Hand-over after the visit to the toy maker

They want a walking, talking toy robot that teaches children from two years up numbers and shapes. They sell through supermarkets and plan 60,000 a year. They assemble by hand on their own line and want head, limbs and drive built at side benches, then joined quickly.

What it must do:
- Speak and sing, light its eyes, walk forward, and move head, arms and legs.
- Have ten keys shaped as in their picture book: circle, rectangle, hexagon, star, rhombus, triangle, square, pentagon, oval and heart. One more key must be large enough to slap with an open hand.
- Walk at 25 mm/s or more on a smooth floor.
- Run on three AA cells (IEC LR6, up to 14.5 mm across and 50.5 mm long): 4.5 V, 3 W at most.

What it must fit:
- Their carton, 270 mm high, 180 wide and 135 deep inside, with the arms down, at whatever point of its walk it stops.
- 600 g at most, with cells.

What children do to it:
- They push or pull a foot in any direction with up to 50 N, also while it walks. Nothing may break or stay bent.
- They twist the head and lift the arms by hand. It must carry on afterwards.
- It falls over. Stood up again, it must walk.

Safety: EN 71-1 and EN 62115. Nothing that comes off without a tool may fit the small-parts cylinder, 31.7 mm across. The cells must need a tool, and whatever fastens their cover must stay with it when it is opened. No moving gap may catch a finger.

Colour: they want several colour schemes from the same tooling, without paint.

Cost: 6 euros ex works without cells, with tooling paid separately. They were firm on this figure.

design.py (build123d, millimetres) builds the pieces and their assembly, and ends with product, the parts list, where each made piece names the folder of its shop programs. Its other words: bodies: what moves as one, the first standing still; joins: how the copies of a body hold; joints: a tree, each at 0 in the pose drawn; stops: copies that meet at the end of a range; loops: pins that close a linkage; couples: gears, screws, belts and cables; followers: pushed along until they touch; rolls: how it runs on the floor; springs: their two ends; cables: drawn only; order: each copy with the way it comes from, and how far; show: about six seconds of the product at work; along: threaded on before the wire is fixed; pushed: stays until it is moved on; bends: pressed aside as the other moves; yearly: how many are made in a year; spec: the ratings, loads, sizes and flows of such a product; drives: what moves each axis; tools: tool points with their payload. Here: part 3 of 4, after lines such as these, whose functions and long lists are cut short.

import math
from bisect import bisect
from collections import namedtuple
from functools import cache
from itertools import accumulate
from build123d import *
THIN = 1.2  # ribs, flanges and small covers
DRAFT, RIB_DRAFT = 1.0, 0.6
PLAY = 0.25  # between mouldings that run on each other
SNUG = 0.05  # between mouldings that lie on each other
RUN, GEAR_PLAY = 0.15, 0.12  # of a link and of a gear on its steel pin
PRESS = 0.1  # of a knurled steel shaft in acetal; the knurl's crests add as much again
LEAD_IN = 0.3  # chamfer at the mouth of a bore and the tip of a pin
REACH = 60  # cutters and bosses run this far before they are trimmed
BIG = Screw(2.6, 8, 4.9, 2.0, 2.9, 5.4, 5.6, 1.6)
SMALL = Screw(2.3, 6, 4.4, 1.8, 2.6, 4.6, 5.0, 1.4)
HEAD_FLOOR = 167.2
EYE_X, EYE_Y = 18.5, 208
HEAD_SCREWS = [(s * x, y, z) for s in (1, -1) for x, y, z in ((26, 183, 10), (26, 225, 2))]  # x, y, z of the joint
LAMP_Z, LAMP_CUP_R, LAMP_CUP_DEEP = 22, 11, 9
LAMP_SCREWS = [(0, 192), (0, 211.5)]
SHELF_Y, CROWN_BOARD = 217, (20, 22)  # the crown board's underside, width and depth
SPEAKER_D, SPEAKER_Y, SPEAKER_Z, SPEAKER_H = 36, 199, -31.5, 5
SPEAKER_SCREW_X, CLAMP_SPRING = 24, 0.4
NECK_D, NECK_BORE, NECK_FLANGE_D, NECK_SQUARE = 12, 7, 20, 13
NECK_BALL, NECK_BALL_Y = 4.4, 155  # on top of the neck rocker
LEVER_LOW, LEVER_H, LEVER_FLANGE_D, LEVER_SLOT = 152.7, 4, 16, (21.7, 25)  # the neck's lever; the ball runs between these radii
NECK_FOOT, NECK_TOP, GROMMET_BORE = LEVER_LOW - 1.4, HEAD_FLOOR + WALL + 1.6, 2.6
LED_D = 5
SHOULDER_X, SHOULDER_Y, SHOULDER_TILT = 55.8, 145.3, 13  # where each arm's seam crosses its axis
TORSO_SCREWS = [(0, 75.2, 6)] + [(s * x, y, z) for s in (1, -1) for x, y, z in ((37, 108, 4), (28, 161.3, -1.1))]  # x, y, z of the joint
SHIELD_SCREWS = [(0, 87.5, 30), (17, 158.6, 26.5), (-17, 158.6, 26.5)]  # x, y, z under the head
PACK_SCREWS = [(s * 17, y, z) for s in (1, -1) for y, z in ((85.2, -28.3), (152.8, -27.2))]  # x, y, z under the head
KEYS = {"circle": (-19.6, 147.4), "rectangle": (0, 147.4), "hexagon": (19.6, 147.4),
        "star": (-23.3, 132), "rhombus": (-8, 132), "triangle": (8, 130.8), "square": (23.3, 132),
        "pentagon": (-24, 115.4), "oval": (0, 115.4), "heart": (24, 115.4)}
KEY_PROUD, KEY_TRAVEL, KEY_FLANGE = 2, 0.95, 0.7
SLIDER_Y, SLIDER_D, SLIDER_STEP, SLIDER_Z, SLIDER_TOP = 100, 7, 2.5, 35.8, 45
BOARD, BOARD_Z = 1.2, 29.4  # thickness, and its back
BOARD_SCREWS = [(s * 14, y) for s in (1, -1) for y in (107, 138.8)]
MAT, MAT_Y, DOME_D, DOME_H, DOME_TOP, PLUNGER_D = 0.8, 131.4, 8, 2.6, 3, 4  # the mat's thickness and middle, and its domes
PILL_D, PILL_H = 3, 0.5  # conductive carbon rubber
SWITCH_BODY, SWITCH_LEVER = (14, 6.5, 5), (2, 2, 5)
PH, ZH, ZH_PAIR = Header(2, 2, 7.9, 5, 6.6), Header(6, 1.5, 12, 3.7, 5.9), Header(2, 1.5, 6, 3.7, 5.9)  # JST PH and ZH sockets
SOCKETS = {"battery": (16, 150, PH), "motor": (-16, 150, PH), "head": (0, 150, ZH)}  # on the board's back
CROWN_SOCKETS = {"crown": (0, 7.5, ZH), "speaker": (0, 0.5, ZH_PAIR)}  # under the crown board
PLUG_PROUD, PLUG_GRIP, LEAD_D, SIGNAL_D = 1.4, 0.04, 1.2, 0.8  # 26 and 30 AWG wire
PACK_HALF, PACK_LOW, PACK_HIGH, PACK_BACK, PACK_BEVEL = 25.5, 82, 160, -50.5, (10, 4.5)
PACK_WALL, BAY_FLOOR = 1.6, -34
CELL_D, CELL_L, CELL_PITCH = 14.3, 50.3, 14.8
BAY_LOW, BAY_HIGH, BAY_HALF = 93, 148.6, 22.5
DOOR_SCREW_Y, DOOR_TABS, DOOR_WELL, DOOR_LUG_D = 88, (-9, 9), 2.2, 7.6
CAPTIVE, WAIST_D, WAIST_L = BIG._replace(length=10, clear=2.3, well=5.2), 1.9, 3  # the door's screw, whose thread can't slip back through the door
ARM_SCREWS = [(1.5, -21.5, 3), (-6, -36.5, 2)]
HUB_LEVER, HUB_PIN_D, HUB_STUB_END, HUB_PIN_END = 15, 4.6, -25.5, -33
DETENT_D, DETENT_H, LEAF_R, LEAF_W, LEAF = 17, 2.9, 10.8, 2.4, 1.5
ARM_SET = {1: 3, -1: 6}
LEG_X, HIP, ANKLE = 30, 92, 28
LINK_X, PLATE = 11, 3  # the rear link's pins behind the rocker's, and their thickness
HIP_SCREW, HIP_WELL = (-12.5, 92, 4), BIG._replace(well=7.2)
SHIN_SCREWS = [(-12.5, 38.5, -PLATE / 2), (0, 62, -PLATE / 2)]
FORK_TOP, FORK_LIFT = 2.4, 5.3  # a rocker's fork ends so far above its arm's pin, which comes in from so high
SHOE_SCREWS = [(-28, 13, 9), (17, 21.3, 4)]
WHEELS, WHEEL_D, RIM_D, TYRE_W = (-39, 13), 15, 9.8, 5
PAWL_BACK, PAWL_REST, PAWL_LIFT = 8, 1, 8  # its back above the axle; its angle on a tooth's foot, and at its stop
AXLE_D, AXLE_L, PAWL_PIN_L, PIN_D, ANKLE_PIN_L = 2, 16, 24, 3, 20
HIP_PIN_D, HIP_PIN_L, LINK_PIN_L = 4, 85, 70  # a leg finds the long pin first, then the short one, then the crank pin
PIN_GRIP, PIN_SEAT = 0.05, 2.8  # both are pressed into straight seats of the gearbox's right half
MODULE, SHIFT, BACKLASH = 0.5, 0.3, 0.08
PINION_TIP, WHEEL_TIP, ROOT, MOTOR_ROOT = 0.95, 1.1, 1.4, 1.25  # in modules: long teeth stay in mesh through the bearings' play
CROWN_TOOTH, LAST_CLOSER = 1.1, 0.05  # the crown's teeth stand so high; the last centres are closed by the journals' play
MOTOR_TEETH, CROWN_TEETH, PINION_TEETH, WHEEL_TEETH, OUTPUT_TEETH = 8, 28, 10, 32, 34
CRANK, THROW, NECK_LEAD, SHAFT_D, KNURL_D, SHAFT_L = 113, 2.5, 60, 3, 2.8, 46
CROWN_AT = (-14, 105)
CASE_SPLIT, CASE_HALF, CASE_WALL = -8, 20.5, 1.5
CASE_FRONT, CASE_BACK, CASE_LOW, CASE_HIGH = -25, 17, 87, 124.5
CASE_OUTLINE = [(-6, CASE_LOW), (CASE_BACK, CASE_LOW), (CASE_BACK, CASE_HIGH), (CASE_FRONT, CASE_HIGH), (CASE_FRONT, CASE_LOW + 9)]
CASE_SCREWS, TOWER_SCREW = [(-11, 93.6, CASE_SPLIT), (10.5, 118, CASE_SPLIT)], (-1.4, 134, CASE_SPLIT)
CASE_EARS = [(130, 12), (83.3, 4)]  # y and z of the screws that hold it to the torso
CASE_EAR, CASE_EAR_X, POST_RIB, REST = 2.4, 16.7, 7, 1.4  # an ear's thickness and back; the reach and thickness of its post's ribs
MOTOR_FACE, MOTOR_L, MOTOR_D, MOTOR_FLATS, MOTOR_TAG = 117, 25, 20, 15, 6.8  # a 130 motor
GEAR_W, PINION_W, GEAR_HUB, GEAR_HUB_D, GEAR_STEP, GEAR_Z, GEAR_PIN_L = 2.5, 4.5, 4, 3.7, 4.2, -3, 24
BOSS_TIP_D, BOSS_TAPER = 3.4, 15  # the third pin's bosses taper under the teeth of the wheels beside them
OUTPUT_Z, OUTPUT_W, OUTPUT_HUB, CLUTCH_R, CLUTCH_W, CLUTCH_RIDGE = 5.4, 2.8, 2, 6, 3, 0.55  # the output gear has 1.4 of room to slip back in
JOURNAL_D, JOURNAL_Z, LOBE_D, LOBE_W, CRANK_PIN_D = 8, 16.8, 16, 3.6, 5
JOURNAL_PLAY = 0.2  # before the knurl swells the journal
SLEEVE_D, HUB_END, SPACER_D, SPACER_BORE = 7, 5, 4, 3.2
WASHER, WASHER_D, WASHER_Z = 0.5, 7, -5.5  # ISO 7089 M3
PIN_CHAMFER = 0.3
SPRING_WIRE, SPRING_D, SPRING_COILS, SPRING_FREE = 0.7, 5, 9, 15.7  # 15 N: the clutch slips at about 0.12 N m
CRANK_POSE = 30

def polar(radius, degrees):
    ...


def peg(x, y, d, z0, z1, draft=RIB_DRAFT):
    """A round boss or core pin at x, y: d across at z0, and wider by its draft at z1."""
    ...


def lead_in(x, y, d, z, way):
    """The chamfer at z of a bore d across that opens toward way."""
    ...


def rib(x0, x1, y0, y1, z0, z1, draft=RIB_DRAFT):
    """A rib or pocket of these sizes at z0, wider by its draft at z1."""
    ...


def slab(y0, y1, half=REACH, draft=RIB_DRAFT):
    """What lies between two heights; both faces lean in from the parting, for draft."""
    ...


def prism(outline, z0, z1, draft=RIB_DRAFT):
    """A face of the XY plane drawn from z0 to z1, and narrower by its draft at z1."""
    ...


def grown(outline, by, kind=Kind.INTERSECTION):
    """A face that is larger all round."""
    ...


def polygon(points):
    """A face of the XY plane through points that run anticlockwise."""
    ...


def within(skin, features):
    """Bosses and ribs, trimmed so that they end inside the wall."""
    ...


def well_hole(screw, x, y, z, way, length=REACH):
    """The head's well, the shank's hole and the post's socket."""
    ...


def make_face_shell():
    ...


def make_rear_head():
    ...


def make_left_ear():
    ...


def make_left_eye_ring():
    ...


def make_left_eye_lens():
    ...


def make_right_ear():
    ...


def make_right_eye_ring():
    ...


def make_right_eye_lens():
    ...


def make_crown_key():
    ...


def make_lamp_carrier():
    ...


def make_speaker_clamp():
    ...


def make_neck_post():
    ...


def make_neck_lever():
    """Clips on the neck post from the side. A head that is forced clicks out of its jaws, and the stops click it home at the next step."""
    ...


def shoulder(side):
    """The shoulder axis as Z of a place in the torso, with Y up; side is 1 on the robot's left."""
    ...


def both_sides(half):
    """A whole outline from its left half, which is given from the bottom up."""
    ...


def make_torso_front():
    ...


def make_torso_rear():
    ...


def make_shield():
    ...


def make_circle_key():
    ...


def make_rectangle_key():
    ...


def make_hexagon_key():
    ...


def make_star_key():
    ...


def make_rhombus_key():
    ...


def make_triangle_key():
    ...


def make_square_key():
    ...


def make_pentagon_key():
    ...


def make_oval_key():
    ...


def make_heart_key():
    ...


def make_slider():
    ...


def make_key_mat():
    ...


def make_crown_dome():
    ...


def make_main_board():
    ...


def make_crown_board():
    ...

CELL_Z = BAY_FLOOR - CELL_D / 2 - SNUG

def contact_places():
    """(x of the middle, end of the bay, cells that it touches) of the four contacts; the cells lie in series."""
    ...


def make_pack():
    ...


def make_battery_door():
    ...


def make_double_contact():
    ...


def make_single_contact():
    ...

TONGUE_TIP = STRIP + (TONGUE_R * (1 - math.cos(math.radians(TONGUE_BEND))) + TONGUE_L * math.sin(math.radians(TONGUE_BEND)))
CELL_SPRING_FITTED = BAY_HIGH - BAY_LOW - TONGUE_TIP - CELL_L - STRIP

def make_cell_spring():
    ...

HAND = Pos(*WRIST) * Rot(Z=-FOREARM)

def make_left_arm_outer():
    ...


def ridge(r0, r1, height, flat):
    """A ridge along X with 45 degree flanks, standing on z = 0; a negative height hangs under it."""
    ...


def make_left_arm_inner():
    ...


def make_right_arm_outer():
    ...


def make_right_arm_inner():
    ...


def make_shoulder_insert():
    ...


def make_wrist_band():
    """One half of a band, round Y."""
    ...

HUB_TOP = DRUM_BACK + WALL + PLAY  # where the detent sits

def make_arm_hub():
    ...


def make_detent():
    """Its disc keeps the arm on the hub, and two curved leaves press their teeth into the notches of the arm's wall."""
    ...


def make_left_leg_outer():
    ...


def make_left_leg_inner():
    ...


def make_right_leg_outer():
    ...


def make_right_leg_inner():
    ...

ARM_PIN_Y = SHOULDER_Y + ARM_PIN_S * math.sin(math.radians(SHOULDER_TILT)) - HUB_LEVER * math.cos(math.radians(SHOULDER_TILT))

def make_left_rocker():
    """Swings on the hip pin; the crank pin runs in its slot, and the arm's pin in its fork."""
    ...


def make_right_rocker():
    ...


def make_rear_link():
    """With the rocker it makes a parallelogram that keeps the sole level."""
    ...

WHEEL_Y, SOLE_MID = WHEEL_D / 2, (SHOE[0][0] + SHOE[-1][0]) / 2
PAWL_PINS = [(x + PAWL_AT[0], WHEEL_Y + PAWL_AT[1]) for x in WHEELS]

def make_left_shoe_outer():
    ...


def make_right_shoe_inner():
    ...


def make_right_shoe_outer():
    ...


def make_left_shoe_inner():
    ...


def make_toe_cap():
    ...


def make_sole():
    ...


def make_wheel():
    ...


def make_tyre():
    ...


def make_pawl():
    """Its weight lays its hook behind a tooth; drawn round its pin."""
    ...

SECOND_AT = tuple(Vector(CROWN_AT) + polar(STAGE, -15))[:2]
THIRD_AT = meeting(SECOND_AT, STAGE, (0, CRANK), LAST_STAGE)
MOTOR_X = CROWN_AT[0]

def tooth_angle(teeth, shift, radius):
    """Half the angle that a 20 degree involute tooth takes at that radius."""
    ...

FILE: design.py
def gear_outline(teeth, shift, dedendum=ROOT):
    """The first tooth points along X. A pinion is shifted out, and its wheel in."""
    pitch = MODULE * teeth / 2
    tip, root = pitch + MODULE * ((PINION_TIP if shift > 0 else WHEEL_TIP) + shift), pitch - MODULE * (dedendum - shift)
    start = max(root, pitch * math.cos(math.radians(20)))
    flank = [(r, math.degrees(tooth_angle(teeth, shift, r))) for r in (start, (start + tip) / 2, tip)]
    edges = []
    for k in range(teeth):
        up, down = ([polar(r, k * 360 / teeth + way * a) for r, a in flank[::-way]] for way in (-1, 1))
        after = (k + 1) * 360 / teeth - flank[0][1]
        gap = [down[-1], polar(root, k * 360 / teeth + flank[0][1]), polar(root, after), polar(start, after)] if root < start else [down[-1], polar(start, after)]
        edges += [Edge.make_three_point_arc(*up), Edge.make_line(up[-1], down[0]), Edge.make_three_point_arc(*down), *map(Edge.make_line, gap, gap[1:])]
    return Face(Wire(edges))


def make_motor_pinion():
    with BuildPart() as pinion:
        with BuildSketch():
            add(gear_outline(MOTOR_TEETH, SHIFT, MOTOR_ROOT))
            Circle((AXLE_D - PRESS) / 2, mode=Mode.SUBTRACT)  # pressed on the motor's knurled shaft
        extrude(amount=PINION_W)
        add(lead_in(0, 0, AXLE_D - 0.1, 0, -1), mode=Mode.SUBTRACT)
    return pinion.part


CROWN_FACE = CASE_SPLIT + MODULE * (MOTOR_TEETH / 2 + SHIFT + 1.2)  # the roots of the crown's teeth
CROWN_DISC, CROWN_END = GEAR_Z - 0.7, GEAR_Z + GEAR_W + 0.5  # its back, and the end of its pinion


def crown_section(radius):
    """At each radius a crown tooth is the rack tooth that runs with the motor's pinion."""
    rolling = radius * MOTOR_TEETH / CROWN_TEETH
    slope = math.tan(math.acos(MODULE * MOTOR_TEETH / 2 * math.cos(math.radians(20)) / rolling))
    half = rolling * (math.pi / MOTOR_TEETH - tooth_angle(MOTOR_TEETH, SHIFT, rolling)) - BACKLASH
    tip = max(CASE_SPLIT + rolling - (half - 0.13) / slope, CROWN_FACE - CROWN_TOOTH)
    at = lambda s, z: (radius, s * (half + (z - CASE_SPLIT - rolling) * slope), z)
    return Wire.make_polygon([at(-1, CROWN_FACE), at(-1, tip), at(1, tip), at(1, CROWN_FACE)])


def make_crown_gear():
    pitch = MODULE * CROWN_TEETH / 2
    with BuildPart() as gear:
        add(peg(0, 0, 2 * pitch + 2.6, CROWN_FACE, CROWN_DISC, 0))
        with PolarLocations(0, CROWN_TEETH):
            add(Solid.make_loft([crown_section(pitch - 0.05), crown_section(pitch + 1.1)], ruled=True))
        with BuildSketch(Plane.XY.offset(CROWN_DISC)):
            add(gear_outline(PINION_TEETH, SHIFT))
        extrude(amount=CROWN_END - CROWN_DISC)
        add(peg(0, 0, GEAR_HUB_D, CROWN_FACE, GEAR_Z - GEAR_HUB, 0))
        add(lead_in(0, 0, AXLE_D, GEAR_Z - GEAR_HUB, -1), mode=Mode.SUBTRACT)
        Cylinder((AXLE_D + GEAR_PLAY) / 2, 20, mode=Mode.SUBTRACT)
    return gear.part


def make_step_gear():
    with BuildPart() as gear:
        with BuildSketch():
            add(gear_outline(WHEEL_TEETH, -SHIFT))
        extrude(amount=GEAR_W)
        with BuildSketch(Plane.XY.offset(GEAR_W)):
            add(gear_outline(PINION_TEETH, SHIFT))
        extrude(amount=PINION_W)
        add(peg(0, 0, GEAR_HUB_D, -GEAR_HUB, 0))
        add(lead_in(0, 0, AXLE_D, -GEAR_HUB, -1), mode=Mode.SUBTRACT)
        Cylinder((AXLE_D + GEAR_PLAY) / 2, 20, mode=Mode.SUBTRACT)
    return gear.part


def clutch_ridges(r0, r1, height):
    return [ridge(r0, r1, height, 0.3).moved(Rot(Z=60 * k)) for k in range(6)]


def make_output_gear():
    """Runs free on the crankshaft. The spring holds its ridges in the clutch's grooves; overloaded, it slides back out of them."""
    with BuildPart() as gear:
        with BuildSketch():
            add(gear_outline(OUTPUT_TEETH, -SHIFT))
        extrude(amount=-OUTPUT_W)
        add([peg(0, 0, SHAFT_D + 2, 0, OUTPUT_HUB, 0), *clutch_ridges(3.2, CLUTCH_R - 0.4, CLUTCH_RIDGE)])
        Cylinder((SHAFT_D + GEAR_PLAY) / 2, 20, mode=Mode.SUBTRACT)
    return gear.part


def make_clutch():
    length, recess = JOURNAL_Z - CLUTCH_Z, OUTPUT_HUB + PLAY
    with BuildPart() as clutch:
        add([peg(0, 0, 2 * CLUTCH_R, 0, CLUTCH_W, 0), peg(0, 0, 7.2, CLUTCH_W, length, -RIB_DRAFT)])
        add([*clutch_ridges(2.5, CLUTCH_R + 1, CLUTCH_RIDGE + 0.04), peg(0, 0, SHAFT_D + 2.8, 0, recess, 0)], mode=Mode.SUBTRACT)
        add([peg(0, 0, KNURL_D - PRESS, 0, length, 0), lead_in(0, 0, KNURL_D - PRESS, recess, -1)], mode=Mode.SUBTRACT)  # pressed on the crankshaft's knurl
    return clutch.part


CLUTCH_Z, SPRING_FITTED, SPACER_L = OUTPUT_Z + OUTPUT_W, JOURNAL_Z + WASHER_Z, OUTPUT_Z - WASHER_Z - WASHER
KNURLS = {1: CLUTCH_Z + OUTPUT_HUB + PLAY, -1: -JOURNAL_Z}  # where the crankshaft's knurled ends begin


def tube(outside, inside, length):
    with BuildPart() as piece:
        with BuildSketch():
            Circle(outside / 2)
            Circle(inside / 2, mode=Mode.SUBTRACT)
        extrude(amount=length)
    return piece.part


def make_clutch_spring():
    return tube(SPRING_D, SPRING_D - 2 * SPRING_WIRE, SPRING_FITTED)


def make_spacer():
    return tube(SPACER_D, SPACER_BORE, SPACER_L)


def make_crankshaft():
    """Its knurled ends are set down, so that the output gear passes over them."""
    with BuildPart() as shaft:
        Cylinder(KNURL_D / 2, SHAFT_L)
        chamfer(shaft.edges().filter_by(GeomType.CIRCLE), PIN_CHAMFER)
        add(peg(0, 0, SHAFT_D, KNURLS[-1], KNURLS[1], 0))
    return shaft.part


LOBE_Z = CASE_HALF + 0.3


def make_eccentric():
    """The crank pin stands on +Y; the lobe, which works the neck, runs ahead of it."""
    plate = LEG_X - PLATE / 2
    with BuildPart() as crank:
        add(peg(*polar(THROW, 90 + NECK_LEAD), LOBE_D, LOBE_Z, LOBE_Z + LOBE_W, -RIB_DRAFT))
        add([peg(0, 0, JOURNAL_D, LOBE_Z, JOURNAL_Z, 0), peg(0, THROW, CRANK_PIN_D + 2.4, plate - PLAY, LOBE_Z + 1), peg(0, THROW, CRANK_PIN_D, plate - PLAY, plate + PLATE - 0.1, -RIB_DRAFT)])
        levels = crank.edges().filter_by(GeomType.CIRCLE).group_by(Axis.Z)
        chamfer(levels[0] + levels[-1], LEAD_IN)
        add([peg(0, 0, KNURL_D - PRESS, JOURNAL_Z, SHAFT_L / 2, 0), lead_in(0, 0, KNURL_D - PRESS, JOURNAL_Z, -1)], mode=Mode.SUBTRACT)  # pressed on the knurl, in a jig that sets the phase
        add(peg(0, THROW, 2.2, LOBE_Z + LOBE_W + 0.3, plate + 2 * PLATE), mode=Mode.SUBTRACT)
    return crank.part


NECK_PLATE = LOBE_Z + 0.4  # the neck rocker's inner face
NECK_BALL_X = NECK_PLATE + (PLATE - SNUG) / 2


def make_neck_rocker():
    """Its ball is shut in the slot of the neck's lever, which so guides its top."""
    stalk = NECK_BALL_Y - NECK_BALL
    with BuildPart() as rocker:
        with BuildSketch(Plane.XY.offset(NECK_PLATE)):
            with Locations((0, HIP)):
                Circle(SLEEVE_D / 2 + 2.4)
            Polygon(both_sides([(5, HIP), (5, stalk - 12), (2, stalk)]), align=None)
            with Locations((0, CRANK)):
                SlotCenterToCenter(2 * THROW + 0.6, LOBE_D + 6, rotation=90)
                SlotCenterToCenter(2 * THROW + 0.6, LOBE_D + PLAY, rotation=90, mode=Mode.SUBTRACT)
        extrude(amount=PLATE - SNUG)
        with Locations((0, NECK_BALL_Y, NECK_BALL_X)):
            Sphere(NECK_BALL / 2, rotation=(90, 0, 0))
            Cylinder(PLATE / 2 - 0.1, NECK_BALL + 1, rotation=(90, 0, 0), align=(Align.CENTER, Align.CENTER, Align.MIN))
        add(peg(0, HIP, SLEEVE_D + 3.4, LEG_X - PLATE / 2 - PLAY, LOBE_Z + 1))
        add([peg(0, HIP, SLEEVE_D + PLAY, LEG_X, LOBE_Z), lead_in(0, HIP, SLEEVE_D + 2 * PLAY, NECK_PLATE, -1)], mode=Mode.SUBTRACT)
    return rocker.part


def case_body(side, inset):
    """One half: the gear room and the motor's tower."""
    main = grown(polygon(CASE_OUTLINE), -inset)
    half, top = MOTOR_FLATS / 2 + 0.15 + CASE_WALL - inset, MOTOR_FACE + MOTOR_L + 0.15 + CASE_WALL - inset
    end = CASE_SPLIT + MOTOR_D / 2 + SNUG + CASE_WALL if side > 0 else -CASE_HALF + 0.9
    tower = rib(MOTOR_X - half, MOTOR_X + half, MOTOR_FACE, top, CASE_SPLIT, end - side * inset, -RIB_DRAFT)
    return prism(main, CASE_SPLIT, side * (CASE_HALF - inset)).fuse(tower)


def case_window():
    """For the motor's end bearing and tags."""
    top = MOTOR_FACE + MOTOR_L
    return slab(-5.2, 5.2, 8.3, 3).moved(Pos(MOTOR_X, 0, CASE_SPLIT) * Rot(Z=90)) & rib(-REACH, REACH, top - 1, top + 20, -REACH, REACH, 0)


def gear_pins():
    """(x, y, z where the right boss ends, z where the left one ends)"""
    low, high = GEAR_Z - GEAR_HUB - 0.15, GEAR_Z + GEAR_W + PINION_W + 0.15
    return [(*CROWN_AT, low - SNUG, CROWN_END + SNUG), (*SECOND_AT, low, high), (*THIRD_AT, low + GEAR_STEP, high + GEAR_STEP)]


def case_half(side):
    floor = side * (CASE_HALF - CASE_WALL / 2)
    with BuildPart() as half:
        add(case_body(side, 0))
        add([case_body(side, CASE_WALL), case_window()], mode=Mode.SUBTRACT)
        for x, y, low, high in gear_pins():
            tip = high if side > 0 else low
            boss = peg(x, y, 4.2, tip, floor)
            add(boss & peg(x, y, BOSS_TIP_D, tip, floor, BOSS_TAPER) if (x, y) == THIRD_AT else boss)
            add(peg(x, y, AXLE_D, side * (GEAR_PIN_L / 2 + 0.1), tip), mode=Mode.SUBTRACT)
            add(lead_in(x, y, AXLE_D + 0.1, tip, -side), mode=Mode.SUBTRACT)
        add(peg(0, CRANK, JOURNAL_D + 3, side * (JOURNAL_Z + 0.5), floor))
        add([peg(x, HIP, SLEEVE_D, side * (LEG_X - PLATE / 2 - 0.1), side * (CASE_HALF - 1)) for x in (0, LINK_X)])
        add([peg(0, CRANK, JOURNAL_D + JOURNAL_PLAY, side * (JOURNAL_Z - 1), side * LEG_X, 0), lead_in(0, CRANK, JOURNAL_D + JOURNAL_PLAY, side * CASE_HALF, side)], mode=Mode.SUBTRACT)
        end = side * (LEG_X - PLATE / 2 - 0.1)
        for x in (0, LINK_X):
            if side > 0:
                add([peg(x, HIP, HIP_PIN_D + SNUG, LEG_X, 15), lead_in(x, HIP, HIP_PIN_D + SNUG, end, 1)], mode=Mode.SUBTRACT)
            else:
                add([peg(x, HIP, HIP_PIN_D - PIN_GRIP, end, end + PIN_SEAT, 0), lead_in(x, HIP, HIP_PIN_D, end + PIN_SEAT, 1), peg(x, HIP, HIP_PIN_D + PLAY, end + PIN_SEAT, -15)], mode=Mode.SUBTRACT)
    return half.part


def make_gearbox_right():
    with BuildPart() as half:
        add(case_half(-1))
        add(rib(CASE_FRONT + 0.7, MOTOR_X + MOTOR_FLATS / 2, MOTOR_FACE - 1.3, MOTOR_FACE - 0.15, CASE_SPLIT - 3.2, -CASE_HALF + 0.7))  # the motor stands on this
        add(rib(MOTOR_X - 3, MOTOR_X + 3, MOTOR_FACE + 2, MOTOR_FACE + 6, CASE_SPLIT - MOTOR_D / 2 - SNUG, -CASE_HALF + 0.7, 0))
        add(within(case_body(-1, CASE_WALL / 2), [peg(x, y, SMALL.well + 2, z, -REACH) for x, y, z in CASE_SCREWS]))
        add([hole for at in CASE_SCREWS for hole in well_hole(SMALL, *at, -1, 20)[:2]], mode=Mode.SUBTRACT)
        x, y, z = TOWER_SCREW
        with BuildSketch(Plane.XY.offset(z)):  # lug on the motor's tower
            with Locations((x, y)):
                Circle(SMALL.boss / 2 + 1)
                Rectangle(x - MOTOR_X - MOTOR_FLATS / 2 - 1, SMALL.boss + 2, align=(Align.MAX, Align.CENTER))
                Circle(SMALL.clear / 2, mode=Mode.SUBTRACT)
        extrude(amount=-SMALL.floor)
    return half.part


def make_gearbox_left():
    with BuildPart() as half:
        add(case_half(1))
        add(peg(CROWN_AT[0], CROWN_AT[1] + MODULE * CROWN_TEETH / 2 - 0.5, 3, CROWN_DISC + SNUG, CASE_HALF - CASE_WALL / 2))  # backs the crown gear behind its mesh
        add([peg(x, y, SMALL.boss, z, CASE_HALF - CASE_WALL / 2) for x, y, z in CASE_SCREWS])
        add([peg(x, y, SMALL.pilot, z, z + 2 * SMALL.length, -RIB_DRAFT) for x, y, z in CASE_SCREWS], mode=Mode.SUBTRACT)
        x, y, z = TOWER_SCREW
        add([peg(x, y, SMALL.boss + 0.2, z, z + SMALL.length, -RIB_DRAFT), rib(MOTOR_X + MOTOR_FLATS / 2 + 1, x, y - 0.7, y + 0.7, z, z + SMALL.length, -RIB_DRAFT)])
        add(peg(x, y, SMALL.pilot, z, z + SMALL.length, -RIB_DRAFT), mode=Mode.SUBTRACT)
        for y, z in CASE_EARS:  # ears for the screws into the torso
            y0, y1 = (CASE_HIGH - 1, y + 3.5) if y > CRANK else (y - 3.5, CASE_LOW + 1)
            ear = rib(CASE_EAR_X - CASE_EAR, CASE_EAR_X, y0, y1, z + 4, CASE_SPLIT)
            add(ear - ear_hole(y, z))
    return half.part


def ear_hole(y, z, length=6):
    return Solid.make_cylinder(BIG.clear / 2, length, Plane((CASE_EAR_X - CASE_EAR - 1, y, z), z_dir=(1, 0, 0)))


# ================================================================ Bought parts
def turned(profile):
    with BuildPart() as part:
        with BuildSketch(Plane.XZ):
            Polygon(profile, align=None)
        revolve(axis=Axis.Z)
    return part.part


def make_screw(screw):
    r, head, high = screw.d / 2, screw.head / 2, 0.83 * screw.d
    with BuildPart() as part:
        add(turned([(0, -screw.length), (0.2 * r, -screw.length), (r, 0.8 * screw.d - screw.length), (r, 0), (head, 0), (head, 0.58 * high), (0.67 * head, high), (0, high)]))
        with BuildSketch(Plane.XY.offset(high)):  # cross recess
            Rectangle(screw.d, 0.6)
            Rectangle(0.6, screw.d)
        extrude(amount=-0.5 * high, mode=Mode.SUBTRACT)
    return part.part


def make_door_screw():
    with BuildPart() as part:
        add(make_screw(CAPTIVE))
        add(tube(CAPTIVE.head, WAIST_D, WAIST_L).moved(Pos(Z=-WAIST_L)), mode=Mode.SUBTRACT)
    return part.part


def make_washer():
    return tube(WASHER_D, SPACER_BORE, WASHER)


def make_dowel(d, length):
    r, edge = d / 2, d / 10
    return turned([(0, 0), (r - edge, 0), (r, edge), (r, length - edge), (r - edge, length), (0, length)])


def make_pill():
    return turned([(0, 0), (PILL_D / 2, 0), (PILL_D / 2, PILL_H), (0, PILL_H)])


def make_cell():
    r = CELL_D / 2
    return turned([(0, 0), (r - 0.4, 0), (r, 0.5), (r, CELL_L - 1.7), (r - 0.4, CELL_L - 1.2), (2.55, CELL_L - 1.2), (2.55, CELL_L), (0, CELL_L)])


def make_motor():
    """The shaft points along +Z from the face at z = 0."""
    with BuildPart() as motor:
        with BuildSketch():
            Circle(MOTOR_D / 2)
            Rectangle(MOTOR_D, MOTOR_FLATS, mode=Mode.INTERSECT)
        extrude(amount=-MOTOR_L)
        add([peg(0, 0, 6, 0, 1.6, 0), peg(0, 0, 10, -MOTOR_L, -MOTOR_L - 2, 0)])
        add([rib(s * MOTOR_TAG - 0.2, s * MOTOR_TAG + 0.2, -1, 1, -MOTOR_L, -MOTOR_L - 4, 0) for s in (1, -1)])
        add(peg(0, 0, AXLE_D + 0.05, 2, -MOTOR_L, 0), mode=Mode.SUBTRACT)
    return motor.part


def make_motor_shaft():
    return turned([(0, -MOTOR_L + 0.1), (AXLE_D / 2, -MOTOR_L + 0.1), (AXLE_D / 2, 9.5), (0, 9.5)])


def make_capacitor():
    """A disc across the motor's tags."""
    with BuildPart() as disc:
        with Locations((0, 0, 3)):
            Cylinder(2.3, 1.8, rotation=(90, 0, 0))
        with Locations((0, 0, 1)):
            Cylinder(0.25, 13.2, rotation=(0, 90, 0))
    return disc.part


def make_led():
    with BuildPart() as led:
        add([peg(0, 0, 5.8, 0, 1, 0), peg(0, 0, LED_D, 1, 6.1, 0), rib(-1.5, 1.5, -0.25, 0.25, 0, -4, 0)])
        with Locations((0, 0, 6.1)):
            Sphere(LED_D / 2)
    return led.part


def make_speaker():
    r = SPEAKER_D / 2
    return turned([(0, 1.2), (r - 2, 0.5), (r - 2, 0), (r, 0), (r, 2), (r - 2, 2), (9, 3), (9, SPEAKER_H), (0, SPEAKER_H)])

def make_switch():
    with BuildPart() as switch:
        Box(*SWITCH_BODY, align=(Align.CENTER, Align.CENTER, Align.MIN))
        with Locations((0, 0, 2)):
            Box(4 + 2 * SLIDER_STEP, 3.1, 2, align=(Align.CENTER, Align.CENTER, Align.MIN), mode=Mode.SUBTRACT)
            Box(SWITCH_LEVER[0] + 2 * SLIDER_STEP + 0.2, SWITCH_LEVER[1] + 0.1, 4, align=(Align.CENTER, Align.CENTER, Align.MIN), mode=Mode.SUBTRACT)
    return switch.part


def make_switch_lever():
    with BuildPart() as lever:
        with Locations((0, 0, 2.05)):
            Box(4, 3, 1.9, align=(Align.CENTER, Align.CENTER, Align.MIN))
            Box(*SWITCH_LEVER[:2], SWITCH_BODY[2] + SWITCH_LEVER[2] - 2.05, align=(Align.CENTER, Align.CENTER, Align.MIN))
    return lever.part


def make_grommet():
    """Slit, and laid round the wires; squeezed into the top of the neck post, it closes on them."""
    r = NECK_BORE / 2 + 0.5
    return turned([(GROMMET_BORE / 2, -4), (r - 0.5, -4), (r, -3), (r, 0), (r + 1.5, 0), (r + 1.5, 1.5), (GROMMET_BORE / 2, 1.5)])


def make_socket(header):
    with BuildPart() as socket:
        Box(header.width, header.depth, header.height, align=(Align.CENTER, Align.CENTER, Align.MIN))
        with Locations((0, 0, 1.6)):
            Box(header.width - 1.6, header.depth - 1, header.height, align=(Align.CENTER, Align.CENTER, Align.MIN), mode=Mode.SUBTRACT)
    return socket.part


def make_plug(header):
    with BuildPart() as plug:
        with Locations((0, 0, 1.6)):
            Box(header.width - 1.6, header.depth - 1 + PLUG_GRIP, header.height + PLUG_PROUD - 1.6, align=(Align.CENTER, Align.CENTER, Align.MIN))
    return plug.part


FRONT, SIDE = Plane.XZ.location, Plane.YZ.location
SIDES = {"left": 1, "right": -1}


def swing(crank):
    """The angle of a rocker whose crank pin has turned so far forward from the top."""
    up, forward = polar(THROW, crank)
    return math.degrees(math.atan2(forward, CRANK - HIP + up))


def hub_angle(rocker):
    """An arm hub's angle, backward, with its pin in the fork of a rocker at that angle."""
    angle = 0.0
    for _ in range(5):
        rise = HUB_LEVER * (1 - math.cos(angle)) * math.cos(math.radians(SHOULDER_TILT))
        angle = -math.asin((ARM_PIN_Y + rise - HIP) * math.tan(math.radians(rocker)) / HUB_LEVER)
    return math.degrees(angle)


def head_angle(rocker):
    return -math.degrees(math.atan2((NECK_BALL_Y - HIP) * math.sin(math.radians(rocker)), NECK_BALL_X))


def meshed(angle, teeth, at, other_teeth, other_at):
    """The angle at which a gear meshes with one whose first tooth stands at angle."""
    way = math.degrees(math.atan2(other_at[1] - at[1], other_at[0] - at[0]))
    return way + 180 + 180 / other_teeth - (angle - way) * teeth / other_teeth


def about(x, y, angle):
    return Pos(x, y) * Rot(Z=angle) * Pos(-x, -y)


def driven(place, x, y, z, way):
    """A screw whose head bears at z, and faces way along Z."""
    return place * Pos(x, y, z) * Rot(X=0 if way > 0 else 180)


def sunk(place, screw, spots, way):
    return [driven(place, x, y, z + way * screw.floor, way) for x, y, z in spots]


def spot(place, x=0, y=0, z=0):
    return [round(v, 4) for v in (place * Pos(x, y, z)).position]


def heading(place, x, y, z):
    return [round(v, 6) for v in (place * Pos(x, y, z)).position - place.position]


STRIDE = math.degrees(math.asin(THROW / (CRANK - HIP)))  # each way
LEAN = {1: swing(CRANK_POSE), -1: swing(CRANK_POSE + 180)}
NECK_LEAN = swing(CRANK_POSE + NECK_LEAD)
THIRD_TURN = meshed(CRANK_POSE, OUTPUT_TEETH, (0, CRANK), PINION_TEETH, THIRD_AT)
SECOND_TURN = meshed(THIRD_TURN, WHEEL_TEETH, THIRD_AT, PINION_TEETH, SECOND_AT)
CROWN_TURN = meshed(SECOND_TURN, WHEEL_TEETH, SECOND_AT, PINION_TEETH, CROWN_AT)
MOTOR_TURN = 180 / MOTOR_TEETH + (CROWN_TURN - 90) * CROWN_TEETH / MOTOR_TEETH

AT_HEAD = Rot(Z=head_angle(NECK_LEAN)) * FRONT
AT_CROWN_BOARD = AT_HEAD * Pos(Y=SHELF_Y) * Rot(X=-90)
AT_BOARD = FRONT * Pos(Z=BOARD_Z)
AT_SWITCH = AT_BOARD * Pos(0, SLIDER_Y, BOARD)
AT_SOCKET = {name: board * Pos(x, y) * Rot(Y=180) for board, sockets in ((AT_BOARD, SOCKETS), (AT_CROWN_BOARD, CROWN_SOCKETS)) for name, (x, y, _) in sockets.items()}
AT_PILLS = [place * Pos(Z=BOARD + KEY_TRAVEL) for place in (*(AT_BOARD * Pos(*at) for at in KEYS.values()), AT_CROWN_BOARD)]
AT_CRANK = SIDE * Pos(0, CRANK) * Rot(Z=CRANK_POSE)
AT_MOTOR = SIDE * Plane((MOTOR_X, MOTOR_FACE, CASE_SPLIT), x_dir=(0, 0, 1), z_dir=(0, -1, 0)).location
AT_NECK_ROCKER = SIDE * about(0, HIP, NECK_LEAN)
AT_LEG = {s: SIDE * Pos(Z=s * LEG_X) * about(0, HIP, LEAN[s]) for s in (1, -1)}
AT_LINK = {s: SIDE * Pos(Z=s * LEG_X) * about(LINK_X, HIP, LEAN[s]) * Pos(X=LINK_X) * Rot(Y=90 - 90 * s) * Pos(X=-LINK_X) for s in (1, -1)}
AT_SHOE = {s: Pos(Vector(spot(AT_LEG[s], 0, ANKLE)) - (0, 0, ANKLE)) * SIDE for s in (1, -1)}
AT_HUB = {s: FRONT * shoulder(s) * Rot(Z=s * hub_angle(LEAN[s])) for s in (1, -1)}
AT_ARM = {s: AT_HUB[s] * Rot(Z=ARM_SET[s]) * Rot(Y=90 - 90 * s) for s in (1, -1)}
AT_WHEELS = [AT_SHOE[s] * Pos(x, WHEEL_Y) * Rot(Z=3) for s in (1, -1) for x in WHEELS]
AT_PAWLS = [AT_SHOE[s] * Pos(*at) * Rot(Z=PAWL_REST) for s in (1, -1) for at in PAWL_PINS]  # each hook lies at the foot of a tooth's ramp
AT_CONTACTS = [FRONT * Plane((x, BAY_HIGH if end > 0 else BAY_LOW, BAY_FLOOR), x_dir=(-end, 0, 0), z_dir=(0, -end, 0)).location
               for x, end, _ in contact_places()]
AT_CELLS = [FRONT * Pos(k * CELL_PITCH, (BAY_LOW + BAY_HIGH) / 2, CELL_Z) * Rot(X=-90 if k else 90) * Pos(Z=(BAY_HIGH - BAY_LOW) / 2 - TONGUE_TIP - CELL_L) for k in (-1, 0, 1)]
AT_LEDS = [AT_HEAD * Pos(s * EYE_X, EYE_Y, LAMP_Z + THIN - LAMP_CUP_DEEP - 1) for s in (1, -1)]
AT_SPEAKER = AT_HEAD * Pos(0, SPEAKER_Y, SPEAKER_Z)

if __name__ == "__main__":
    insert, band, hub, detent, link = make_shoulder_insert(), make_wrist_band(), make_arm_hub(), make_detent(), make_rear_link()
    toe_cap, sole, wheel, tyre, pawl = make_toe_cap(), make_sole(), make_wheel(), make_tyre(), make_pawl()
    step_gear, eccentric, pill, cell, led = make_step_gear(), make_eccentric(), make_pill(), make_cell(), make_led()
    double, single, big, small = make_double_contact(), make_single_contact(), make_screw(BIG), make_screw(SMALL)
    socket, plug, head_socket, head_plug, cell_spring = make_socket(PH), make_plug(PH), make_socket(ZH), make_plug(ZH), make_cell_spring()
    axle, pawl_pin, gear_pin, ankle_pin = make_dowel(AXLE_D, AXLE_L), make_dowel(AXLE_D, PAWL_PIN_L), make_dowel(AXLE_D, GEAR_PIN_L), make_dowel(PIN_D, ANKLE_PIN_L)
    assembly = Compound(children=[
        FRONT * make_torso_front(),  # Torso front-1
        FRONT * make_torso_rear(),  # Torso rear-1
        *[place * big for place in sunk(FRONT, BIG, TORSO_SCREWS, -1)],  # Torso screw
        FRONT * make_shield(),  # Shield-1
        *[driven(FRONT, *at, -1) * small for at in SHIELD_SCREWS],  # Shield screw
        FRONT * make_circle_key(),  # Circle key-1
        FRONT * make_rectangle_key(),  # Rectangle key-1
        FRONT * make_hexagon_key(),  # Hexagon key-1
        FRONT * make_star_key(),  # Star key-1
        FRONT * make_rhombus_key(),  # Rhombus key-1
        FRONT * make_triangle_key(),  # Triangle key-1
        FRONT * make_square_key(),  # Square key-1
        FRONT * make_pentagon_key(),  # Pentagon key-1
        FRONT * make_oval_key(),  # Oval key-1
        FRONT * make_heart_key(),  # Heart key-1
        FRONT * Pos(0, SLIDER_Y, SLIDER_Z) * make_slider(),  # Slider-1
        AT_BOARD * Pos(0, MAT_Y, BOARD) * make_key_mat(),  # Key mat-1
        *[place * pill for place in AT_PILLS],  # Contact pill
        AT_BOARD * make_main_board(),  # Main board-1
        AT_SWITCH * make_switch(),  # Switch-1
        AT_SWITCH * make_switch_lever(),  # Switch lever-1
        *[AT_SOCKET[name] * socket for name in ("battery", "motor")],  # Power socket
        *[AT_SOCKET[name] * plug for name in ("battery", "motor")],  # Power plug
        *[AT_SOCKET[name] * head_socket for name in ("head", "crown")],  # Head socket
        *[AT_SOCKET[name] * head_plug for name in ("head", "crown")],  # Head plug
        AT_SOCKET["speaker"] * make_socket(ZH_PAIR),  # Speaker socket-1
        AT_SOCKET["speaker"] * make_plug(ZH_PAIR),  # Speaker plug-1
        *[driven(AT_BOARD, x, y, 0, -1) * small for x, y in BOARD_SCREWS],  # Board screw
        FRONT * make_pack(),  # Pack-1
        *[driven(FRONT, *at, 1) * small for at in PACK_SCREWS],  # Pack screw
        FRONT * make_battery_door(),  # Battery door-1
        driven(FRONT, 0, DOOR_SCREW_Y, PACK_BACK + DOOR_WELL, -1) * make_door_screw(),  # Door screw-1
        *[place * double for place in AT_CONTACTS[0::2]],  # Double contact
        *[place * single for place in AT_CONTACTS[1::2]],  # Single contact
        *[place * Pos(Z=-CELL_SPRING_FITTED) * cell_spring for place in AT_CELLS],  # Cell spring
        *[place * cell for place in AT_CELLS],  # Cell
        SIDE * make_gearbox_right(),  # Gearbox right-1
        SIDE * make_gearbox_left(),  # Gearbox left-1
        *[place * small for place in sunk(SIDE, SMALL, [*CASE_SCREWS, TOWER_SCREW], -1)],  # Gearbox screw
        *[driven(FRONT, z, y, CASE_EAR - CASE_EAR_X + SNUG, 1) * big for y, z in CASE_EARS],  # Mount screw
        AT_MOTOR * make_motor(),  # Motor-1
        AT_MOTOR * Rot(Z=MOTOR_TURN) * make_motor_shaft(),  # Motor shaft-1
        AT_MOTOR * Pos(Z=-MOTOR_L - 2) * Rot(X=180) * make_capacitor(),  # Motor capacitor-1
        AT_MOTOR * Pos(Z=1.8) * Rot(Z=MOTOR_TURN) * make_motor_pinion(),  # Motor pinion-1
        SIDE * Pos(*CROWN_AT) * Rot(Z=CROWN_TURN) * make_crown_gear(),  # Crown gear-1
        SIDE * Pos(*SECOND_AT, GEAR_Z) * Rot(Z=SECOND_TURN) * step_gear,  # Step gear-1
        SIDE * Pos(*THIRD_AT, GEAR_Z + GEAR_STEP) * Rot(Z=THIRD_TURN) * step_gear,  # Step gear-2
        *[SIDE * Pos(x, y, -GEAR_PIN_L / 2) * gear_pin for x, y, _, _ in gear_pins()],  # Gear pin
        AT_CRANK * make_crankshaft(),  # Crankshaft-1
        AT_CRANK * Pos(Z=-JOURNAL_Z) * make_clutch_spring(),  # Clutch spring-1
        AT_CRANK * Pos(Z=WASHER_Z) * make_washer(),  # Washer-1
        AT_CRANK * Pos(Z=WASHER_Z + WASHER) * make_spacer(),  # Spacer-1
        AT_CRANK * Pos(Z=CLUTCH_Z) * make_output_gear(),  # Output gear-1
        AT_CRANK * Pos(Z=CLUTCH_Z) * make_clutch(),  # Clutch-1
        *[AT_CRANK * Rot(X=turn) * eccentric for turn in (0, 180)],  # Eccentric
        SIDE * Pos(0, HIP, -HIP_PIN_L / 2) * make_dowel(HIP_PIN_D, HIP_PIN_L),  # Hip pin-1
        SIDE * Pos(LINK_X, HIP, -LINK_PIN_L / 2) * make_dowel(HIP_PIN_D, LINK_PIN_L),  # Link pin-1
        AT_NECK_ROCKER * make_neck_rocker(),  # Neck rocker-1
        AT_HEAD * make_neck_post(),  # Neck post-1
        AT_HEAD * Pos(Y=LEVER_LOW) * Rot(X=-90) * make_neck_lever(),  # Neck lever-1
        AT_HEAD * Pos(Y=NECK_TOP) * Rot(X=-90) * make_grommet(),  # Grommet-1
        AT_HEAD * make_face_shell(),  # Face shell-1
        AT_HEAD * make_rear_head(),  # Rear head-1
        *[place * big for place in sunk(AT_HEAD, BIG, HEAD_SCREWS, -1)],  # Head screw
        AT_HEAD * make_left_ear(),  # Left ear-1
        AT_HEAD * make_right_ear(),  # Right ear-1
        AT_HEAD * make_left_eye_ring(),  # Left eye ring-1
        AT_HEAD * make_right_eye_ring(),  # Right eye ring-1
        AT_HEAD * make_left_eye_lens(),  # Left eye lens-1
        AT_HEAD * make_right_eye_lens(),  # Right eye lens-1
        AT_HEAD * make_lamp_carrier(),  # Lamp carrier-1
        *[driven(AT_HEAD, x, y, LAMP_Z, -1) * small for x, y in LAMP_SCREWS],  # Lamp screw
        *[place * led for place in AT_LEDS],  # Eye lamp
        AT_HEAD * make_crown_key(),  # Crown key-1
        AT_CROWN_BOARD * make_crown_board(),  # Crown board-1
        AT_CROWN_BOARD * Pos(Z=BOARD) * make_crown_dome(),  # Crown dome-1
        AT_SPEAKER * make_speaker(),  # Speaker-1
        AT_SPEAKER * Pos(Z=SPEAKER_H) * make_speaker_clamp(),  # Speaker clamp-1
        *[driven(AT_SPEAKER, s * SPEAKER_SCREW_X, 0, SPEAKER_H + SMALL.floor, 1) * small for s in (1, -1)],  # Speaker screw
        *[AT_HUB[s] * hub for s in (1, -1)],  # Arm hub
        *[AT_HUB[s] * Pos(Z=HUB_TOP) * detent for s in (1, -1)],  # Detent
        *[AT_HUB[s] * Pos(Z=HUB_TOP + DETENT_H + THIN) * big for s in (1, -1)],  # Hub screw
        AT_ARM[1] * make_left_arm_inner(),  # Left arm inner-1
        AT_ARM[1] * make_left_arm_outer(),  # Left arm outer-1
        AT_ARM[-1] * make_right_arm_inner(),  # Right arm inner-1
        AT_ARM[-1] * make_right_arm_outer(),  # Right arm outer-1
        *[place * small for s in (1, -1) for place in sunk(AT_ARM[s], SMALL, [(x, y, -s * z) for x, y, z in ARM_SCREWS], -s)],  # Arm screw
        *[AT_ARM[s] * Rot(Y=90 - 90 * s) * insert for s in (1, -1)],  # Shoulder insert
        *[AT_ARM[s] * HAND * Rot(Y=turn) * band for s in (1, -1) for turn in (0, 180)],  # Wrist band
        AT_LEG[1] * make_left_rocker(),  # Left rocker-1
        AT_LEG[-1] * make_right_rocker(),  # Right rocker-1
        *[AT_LINK[s] * link for s in (1, -1)],  # Rear link
        AT_LEG[1] * make_left_leg_inner(),  # Left leg inner-1
        AT_LEG[1] * make_left_leg_outer(),  # Left leg outer-1
        AT_LEG[-1] * make_right_leg_inner(),  # Right leg inner-1
        AT_LEG[-1] * make_right_leg_outer(),  # Right leg outer-1
        *[driven(AT_LEG[s], *HIP_SCREW[:2], s * (HIP_SCREW[2] + BIG.floor), s) * big for s in (1, -1)],  # Thigh screw
        *[place * big for s in (1, -1) for place in sunk(AT_LEG[s], BIG, [(x, y, s * z) for x, y, z in SHIN_SCREWS], -s)],  # Shin screw
        AT_SHOE[1] * make_left_shoe_inner(),  # Left shoe inner-1
        AT_SHOE[1] * make_left_shoe_outer(),  # Left shoe outer-1
        AT_SHOE[-1] * make_right_shoe_inner(),  # Right shoe inner-1
        AT_SHOE[-1] * make_right_shoe_outer(),  # Right shoe outer-1
        *[place * small for s in (1, -1) for place in sunk(AT_SHOE[s], SMALL, [(x, y, s * z) for x, y, z in SHOE_SCREWS], -s)],  # Shoe screw
        *[AT_SHOE[s] * Pos(x, ANKLE, -ANKLE_PIN_L / 2) * ankle_pin for s in (1, -1) for x in (0, LINK_X)],  # Ankle pin
        *[AT_SHOE[s] * toe_cap for s in (1, -1)],  # Toe cap
        *[AT_SHOE[s] * sole for s in (1, -1)],  # Sole
        *[place * wheel for place in AT_WHEELS],  # Wheel
        *[place * tyre for place in AT_WHEELS],  # Tyre
        *[place * Pos(Z=-AXLE_L / 2) * axle for place in AT_WHEELS],  # Axle
        *[place * pawl for place in AT_PAWLS],  # Pawl
        *[place * Pos(Z=-PAWL_PIN_L / 2) * pawl_pin for place in AT_PAWLS],  # Pawl pin
    ])


# ================================================================ The product
BLUE, RED, WHITE, BLACK, NATURAL = "#14a5dc plastic", "#c8161d plastic", "#f2f0ee plastic", "black plastic", "#f1ecdc plastic"
LEFT, RIGHT, UP, DOWN, AHEAD, BEHIND = [1, 0, 0], [-1, 0, 0], [0, 0, 1], [0, 0, -1], [0, -1, 0], [0, 1, 0]
NUMBER = {"left": 1, "right": 2}  # of the copies on each side
FEET = [(k, side, f"{side} {end}") for k, (side, end) in enumerate(((side, end) for side in SIDES for end in ("front", "rear")), 1)]
SPRUNG = ["Single contact-2", "Double contact-1", "Double contact-2"]  # the contacts at the minus ends of cells 1 to 3
KEY_NAMES = [f"{name.title()} key" for name in KEYS]
*KEY_PILLS, CROWN_PILL = [f"Contact pill-{k + 1}" for k in range(len(AT_PILLS))]


def made(material, finish, *names, **more):
    return {name: {"folder": name.lower().replace(" ", "_"), "material": material, "finish": finish, **more} for name in names}


def bought(kind, *names, **more):
    return {name: {"bought": kind, **more} for name in names}


def pair(*names):
    return [f"{side.title()} {name}" for side in SIDES for name in names]


def copies(name, count, batch=1):
    """So many copies of a piece; batch 2 gives the next as many."""
    return [f"{name}-{k + 1}" for k in range((batch - 1) * count, batch * count)]


def hinge(name, on, moves, at, axis=LEFT, **more):
    return {"name": name, "type": "hinge", "on": on, "moves": moves, "at": at, "axis": axis, **more}


def slide(name, on, at, axis, low, high, **more):
    return {"name": name, "type": "slide", "on": on, "moves": name, "at": at, "axis": axis, "range": [low, high], **more}


def put(names, way=None, travel=30, **more):
    return {"put": [names] if isinstance(names, str) else names, **({"from": way, "travel": travel} if way else {}), **more}


def hooked(name, at, axis, angle, up):
    """Comes down on a pin or ball, and swings home about it."""
    return put(name, turn={"at": at, "axis": axis, "angle": angle}, path=[[FORK_LIFT * v for v in up], [70 * v for v in AHEAD]])


def group(name, *steps):
    return {"group": name, "steps": list(steps)}


def leg_steps(side):
    s, n, name = SIDES[side], NUMBER[side], side.title()
    out, inward = [s, 0, 0], [-s, 0, 0]
    feet = [k for k, of, _ in FEET if of == side]
    return [
        *[group(f"wheel {k}", put(f"Wheel-{k}"), put(f"Tyre-{k}", RIGHT, 12)) for k in feet],
        group(f"{side} sole", put(f"Sole-{n}"), put([f"@wheel {k}" for k in feet], UP), put(copies("Axle", 2, n), RIGHT),
              put(copies("Pawl", 2, n), UP), put(copies("Pawl pin", 2, n), RIGHT, 40)),
        group(f"{side} leg", put(f"{name} shoe outer-1"), put(f"@{side} sole", inward, 60), put(copies("Ankle pin", 2, n), inward),
              put([f"{name} rocker-1", f"Rear link-{n}"], inward), put(f"{name} shoe inner-1", inward, 40), put(copies("Shoe screw", 2, n), inward),
              put(f"Toe cap-{n}", UP, 40), put(f"{name} leg outer-1", out), put(f"Thigh screw-{n}", out),
              put(f"{name} leg inner-1", inward), put(copies("Shin screw", 2, n), inward))]


def arm_steps(side):
    s, n, name = SIDES[side], NUMBER[side], side.title()
    out, inward = heading(AT_HUB[s], 0, 0, 1), heading(AT_HUB[s], 0, 0, -1)
    outer_band, inner_band = copies("Wrist band", 2, n)[::s]  # their pegs are melted over while the arm is open
    return [
        group(f"{side} shoulder", put(f"{name} arm outer-1"), put(f"Shoulder insert-{n}", inward), put(outer_band, out)),
        group(f"{side} arm", put(f"{name} arm inner-1"), put(inner_band, inward), put(f"Arm hub-{n}", inward), put(f"Detent-{n}", out), put(f"Hub screw-{n}", out),
              put(f"@{side} shoulder", out), put(copies("Arm screw", 2, n), inward))]


def wire(d, colour, *stops):
    """stops: (body, point, direction)"""
    return {"d": d, "finish": f"{colour} plastic", "through": [[on, [round(v, 2) for v in at], [round(v, 3) for v in Vector(way).normalized()]] for on, at, way in stops]}


def from_plug(name, pin):
    """Where a wire leaves its plug."""
    header, at = (SOCKETS | CROWN_SOCKETS)[name][2], AT_SOCKET[name]
    return "torso" if name in SOCKETS else "head", spot(at, (pin - (header.pins + 1) / 2) * header.pitch, 0, header.height + PLUG_PROUD), heading(at, 0, 0, 1)


def backward(stop):
    on, at, way = stop
    return on, at, [-v for v in way]


def on_head(x, y, z, way):
    return "head", spot(AT_HEAD, x, y, z), heading(AT_HEAD, *way)


def stowed(loop, *aside):
    """A wire's way through a service loop, beside its neighbours."""
    return [("torso", tuple(Vector(at) + aside), way) for at, way in loop]


def through_neck(pin):
    """The six wires run from plug to plug: round their loop, then side by side in the neck post's bore."""
    x, y = polar(SIGNAL_D + 0.05, 60 * pin - 60)
    return [from_plug("head", pin), *stowed(HEAD_LOOP, x, y / 2, y), on_head(x, NECK_FOOT - 2, -y, (0, 1, 0)), on_head(x, HEAD_FLOOR + 8, -y, (0, 1, 0)),
            on_head(x + 5, HEAD_FLOOR + 24, -y - 8, (0, 1, 0)), backward(from_plug("crown", pin))]


# Service loops, as (point, direction): the chest and the rear head can be plugged in 50 mm from their places
HEAD_LOOP = [((7.5, -17.5, 143), (0.3, 0, -1)), ((9, -17, 133), (0.2, 0.3, -1)), ((11, -6, 129), BEHIND), ((11, 5, 131), (-0.3, 1, 0.4)),
             ((4, 11, 134), RIGHT), ((0.5, 6, 139), (0, -1, 1))]
CELL_LOOP = [((16, -17, 144), (0, 0.2, -1)), ((16, -19, 134), DOWN), ((16, -11, 126.5), BEHIND), ((16, 2, 127), BEHIND), ((16, 8, 133), UP),
             ((10, 10, 138), (-1, 0.5, 0)), ((-3, 17, 137.5), (-1, 0.8, 0))]
MOTOR_LOOP = [((-17, -9, 150.5), BEHIND), ((-17, 0, 143), DOWN), ((-17, 0, 132), DOWN), ((-17, 6, 126.5), BEHIND), ((-16, 12, 133), UP),
              ((-14, 10, 144), (0, -0.6, 1)), ((-13, -4, 148.5), AHEAD)]
SPEAKER_LOOP = [(-3, 196, 3, (-0.3, -1, 0.4)), (-9, 184, 14, (-0.5, -1, 0.5)), (-16, 178, 10, (-0.3, 0, -1)), (-13, 178, -10, (0.3, 0, -1))]
FACE, REAR = heading(AT_HEAD, 0, 0, 1), heading(AT_HEAD, 0, 0, -1)
HEAD_TURN, NECK_TURN = head_angle(NECK_LEAN), head_angle(-STRIDE)
ARM_MEETS = {"left": ("Left ear-1", "Rear head-1"), "right": ("Right eye ring-1", "Right ear-1")}
PAWL_MEETS = {"left": "Left shoe outer-1", "right": "Right shoe inner-1"}

product = {
    "name": "Walking, talking toy robot",
    "yearly": 60000,
    "pieces": {
        **made("ABS", BLUE, "Face shell", "Rear head", "Pack", "Battery door", *pair("ear", "arm inner", "arm outer", "leg inner", "leg outer", "shoe inner", "shoe outer")),
        **made("ABS", RED, "Torso front", "Torso rear", "Crown key", "Shoulder insert"),
        **made("ABS", WHITE, "Shield", "Slider", *KEY_NAMES, *pair("eye ring"), "Wrist band", "Toe cap", "Sole", "Lamp carrier"),
        **made("ABS", WHITE, "Speaker clamp", flexible=True),
        **made("ABS", BLACK, "Gearbox left", "Gearbox right", "Neck rocker"),
        **made("PA6 GF30", BLACK, *pair("rocker"), "Rear link"),
        **made("PC", "#101318 plastic", *pair("eye lens")),
        **made("acetal (POM)", NATURAL, "Motor pinion", "Crown gear", "Step gear", "Output gear", "Clutch", "Eccentric", "Arm hub", "Neck post", "Wheel", "Pawl"),
        **made("acetal (POM)", NATURAL, "Detent", "Neck lever", flexible=True),
        **made("silicone", "light grey rubber", "Key mat", "Crown dome"),
        **made("rubber NR", "black rubber", "Tyre"),
        **made("FR4", "green plastic", "Main board", "Crown board"),
        **made("phosphor bronze", "nickel", "Double contact", "Single contact", flexible=True),
        **made("steel C45", "steel", "Crankshaft"),
        **made("brass C260", "brass", "Spacer"),
        **made("spring steel", "steel", "Clutch spring"),
        **made("spring steel", "nickel", "Cell spring"),
        **bought("TAPPING 2.6x8", "Torso screw", "Mount screw", "Head screw", "Hub screw", "Thigh screw", "Shin screw"),
        **bought("TAPPING 2.3x6", "Shield screw", "Board screw", "Pack screw", "Gearbox screw", "Lamp screw", "Speaker screw", "Arm screw", "Shoe screw"),
        **bought(f"ISO2338 {AXLE_D}x{AXLE_L}", "Axle"),
        **bought(f"ISO2338 {AXLE_D}x{PAWL_PIN_L}", "Pawl pin"),
        **bought(f"ISO2338 {AXLE_D}x{GEAR_PIN_L}", "Gear pin"),
        **bought(f"ISO2338 {PIN_D}x{ANKLE_PIN_L}", "Ankle pin"),
        **bought(f"ISO2338 {HIP_PIN_D}x{HIP_PIN_L}", "Hip pin"),
        **bought(f"ISO2338 {HIP_PIN_D}x{LINK_PIN_L}", "Link pin"),
        **bought("captive tapping screw 2.6 x 10, waisted shank", "Door screw", material="steel", finish="zinc steel", grams=0.6,
                 threads=[{"male": True, "d": CAPTIVE.d, "pitch": -1.17, "from": [0, 0, -WAIST_L], "to": [0, 0, -CAPTIVE.length]}]),
        **bought(f"conductive carbon rubber pill {PILL_D} x {PILL_H}, 100 ohm", "Contact pill", material="silicone", finish="black rubber", grams=0.01),
        **bought("ISO7089 M3", "Washer"),
        **bought("CELL AA", "Cell", grams=23),
        **bought("LED 5", "Eye lamp", finish="#ffb030 plastic"),
        **bought("brushed motor size 130, knurled shaft, 4.5 V 1.8 W", "Motor", material="steel", finish="zinc steel", grams=16.2),
        **bought("brushed motor size 130, knurled shaft, 4.5 V 1.8 W", "Motor shaft", material="steel", finish="steel", grams=0.8),
        **bought("ceramic disc capacitor 100 nF 50 V", "Motor capacitor", material="ceramic", finish="#c9802f plastic", grams=0.2),
        **bought("slit cable grommet 7 mm, strain relief", "Grommet", material="rubber", finish="black rubber", grams=0.3),
        **bought("speaker 36 mm 8 ohm 0.25 W", "Speaker", material="steel", finish="black plastic", grams=6),
        **bought("slide switch 2P3T 6 V 1 A", "Switch", material="steel", finish="zinc steel", grams=0.9),
        **bought("slide switch 2P3T 6 V 1 A", "Switch lever", material="PA6", finish=BLACK, grams=0.1),
        **bought("JST PH socket 2-pin 2 A", "Power socket", material="PA6", finish=NATURAL, grams=0.2),
        **bought("JST PH plug 2-pin 2 A", "Power plug", material="PA6", finish=NATURAL, grams=0.2),
        **bought("JST ZH socket 6-pin 1 A", "Head socket", material="PA6", finish=NATURAL, grams=0.2),
        **bought("JST ZH plug 6-pin 1 A", "Head plug", material="PA6", finish=NATURAL, grams=0.2),
        **bought("JST ZH socket 2-pin 1 A", "Speaker socket", material="PA6", finish=NATURAL, grams=0.1),
        **bought("JST ZH plug 2-pin 1 A", "Speaker plug", material="PA6", finish=NATURAL, grams=0.1),
    },
    "bodies": {
        "torso": ["Torso front-1"],
        "rotor": ["Motor shaft-1", "Motor pinion-1"],
        "crown gear": ["Crown gear-1"],
        "second gear": ["Step gear-1"],
        "third gear": ["Step gear-2"],
        "crank": ["Crankshaft-1", "Clutch spring-1", "Washer-1", "Spacer-1", "Output gear-1", "Clutch-1", *copies("Eccentric", 2)],
        "neck rocker": ["Neck rocker-1"],
        "head": ["Neck post-1", "Grommet-1", "Face shell-1", "Rear head-1", *copies("Head screw", 4), *[f"{name}-1" for name in pair("ear", "eye ring", "eye lens")],
                 "Lamp carrier-1", *copies("Lamp screw", 2), *copies("Eye lamp", 2), "Crown board-1", "Crown dome-1",
                 CROWN_PILL, "Head socket-2", "Head plug-2", "Speaker socket-1", "Speaker plug-1", "Speaker-1", "Speaker clamp-1", *copies("Speaker screw", 2)],
        "neck lever": ["Neck lever-1"],
        "crown key": ["Crown key-1"],
        "slider": ["Slider-1", "Switch lever-1"],
        **{name.lower(): [f"{name}-1"] for name in KEY_NAMES},
        **{f"{side} {part}": members for side, n in NUMBER.items() for name in [side.title()] for part, members in {
            "hub": [f"Arm hub-{n}", f"Detent-{n}", f"Hub screw-{n}"],
            "arm": [f"{name} arm inner-1", f"{name} arm outer-1", f"Shoulder insert-{n}", *copies("Arm screw", 2, n), *copies("Wrist band", 2, n)],
            "leg": [f"{name} rocker-1", f"{name} leg inner-1", f"{name} leg outer-1", f"Thigh screw-{n}", *copies("Shin screw", 2, n)],
            "link": [f"Rear link-{n}"],
            "shoe": [f"{name} shoe inner-1", f"{name} shoe outer-1", f"Toe cap-{n}", f"Sole-{n}",
                     *copies("Shoe screw", 2, n), *copies("Ankle pin", 2, n), *copies("Axle", 2, n), *copies("Pawl pin", 2, n)]}.items()},
        **{f"{name} wheel": [f"Wheel-{k}", f"Tyre-{k}"] for k, _, name in FEET},
        **{f"{name} pawl": [f"Pawl-{k}"] for k, _, name in FEET},
    },
    "joins": [
        ["Motor pinion-1", "Motor shaft-1", "press"],
        ["Motor capacitor-1", "Motor-1", "solder"],
        *[[spring, part, "solder"] for spring, part in zip(copies("Cell spring", 3), SPRUNG)],
        ["Crown dome-1", "Crown board-1", "press"],
        *[["Key mat-1", pill, "overmould"] for pill in KEY_PILLS], ["Crown dome-1", CROWN_PILL, "overmould"],
        *[[part, "Crown board-1", "solder"] for part in ("Head socket-2", "Speaker socket-1")],
        *[[f"{name} plug-{k}", f"{name} socket-{k}", "press"] for name, k in (("Power", 1), ("Power", 2), ("Head", 1), ("Head", 2), ("Speaker", 1))],
        *[[pin, "Gearbox right-1", "press"] for pin in ("Hip pin-1", "Link pin-1")],
        *[[part, "Main board-1", "solder"] for part in ("Switch-1", "Head socket-1", *copies("Power socket", 2))],
        *[[part, "Crankshaft-1", "press"] for part in ("Clutch-1", *copies("Eccentric", 2))],
        ["Grommet-1", "Neck post-1", "press"],
        *[[f"{name}-1", "Face shell-1", "glue"] for name in pair("eye ring", "eye lens")],
        *[[lamp, "Lamp carrier-1", "glue"] for lamp in copies("Eye lamp", 2)],
        *[join for side, n in NUMBER.items() for name in [side.title()] for join in (
            [f"Toe cap-{n}", f"{name} shoe outer-1", "glue"], [f"Shoulder insert-{n}", f"{name} arm outer-1", "glue"],
            *[[band, f"{name} arm {half}-1", "glue"] for band, half in zip(copies("Wrist band", 2, n), ("outer", "inner")[::SIDES[side]])])],
        *[[f"Wheel-{k}", f"Tyre-{k}", "press"] for k, _, _ in FEET],
    ],
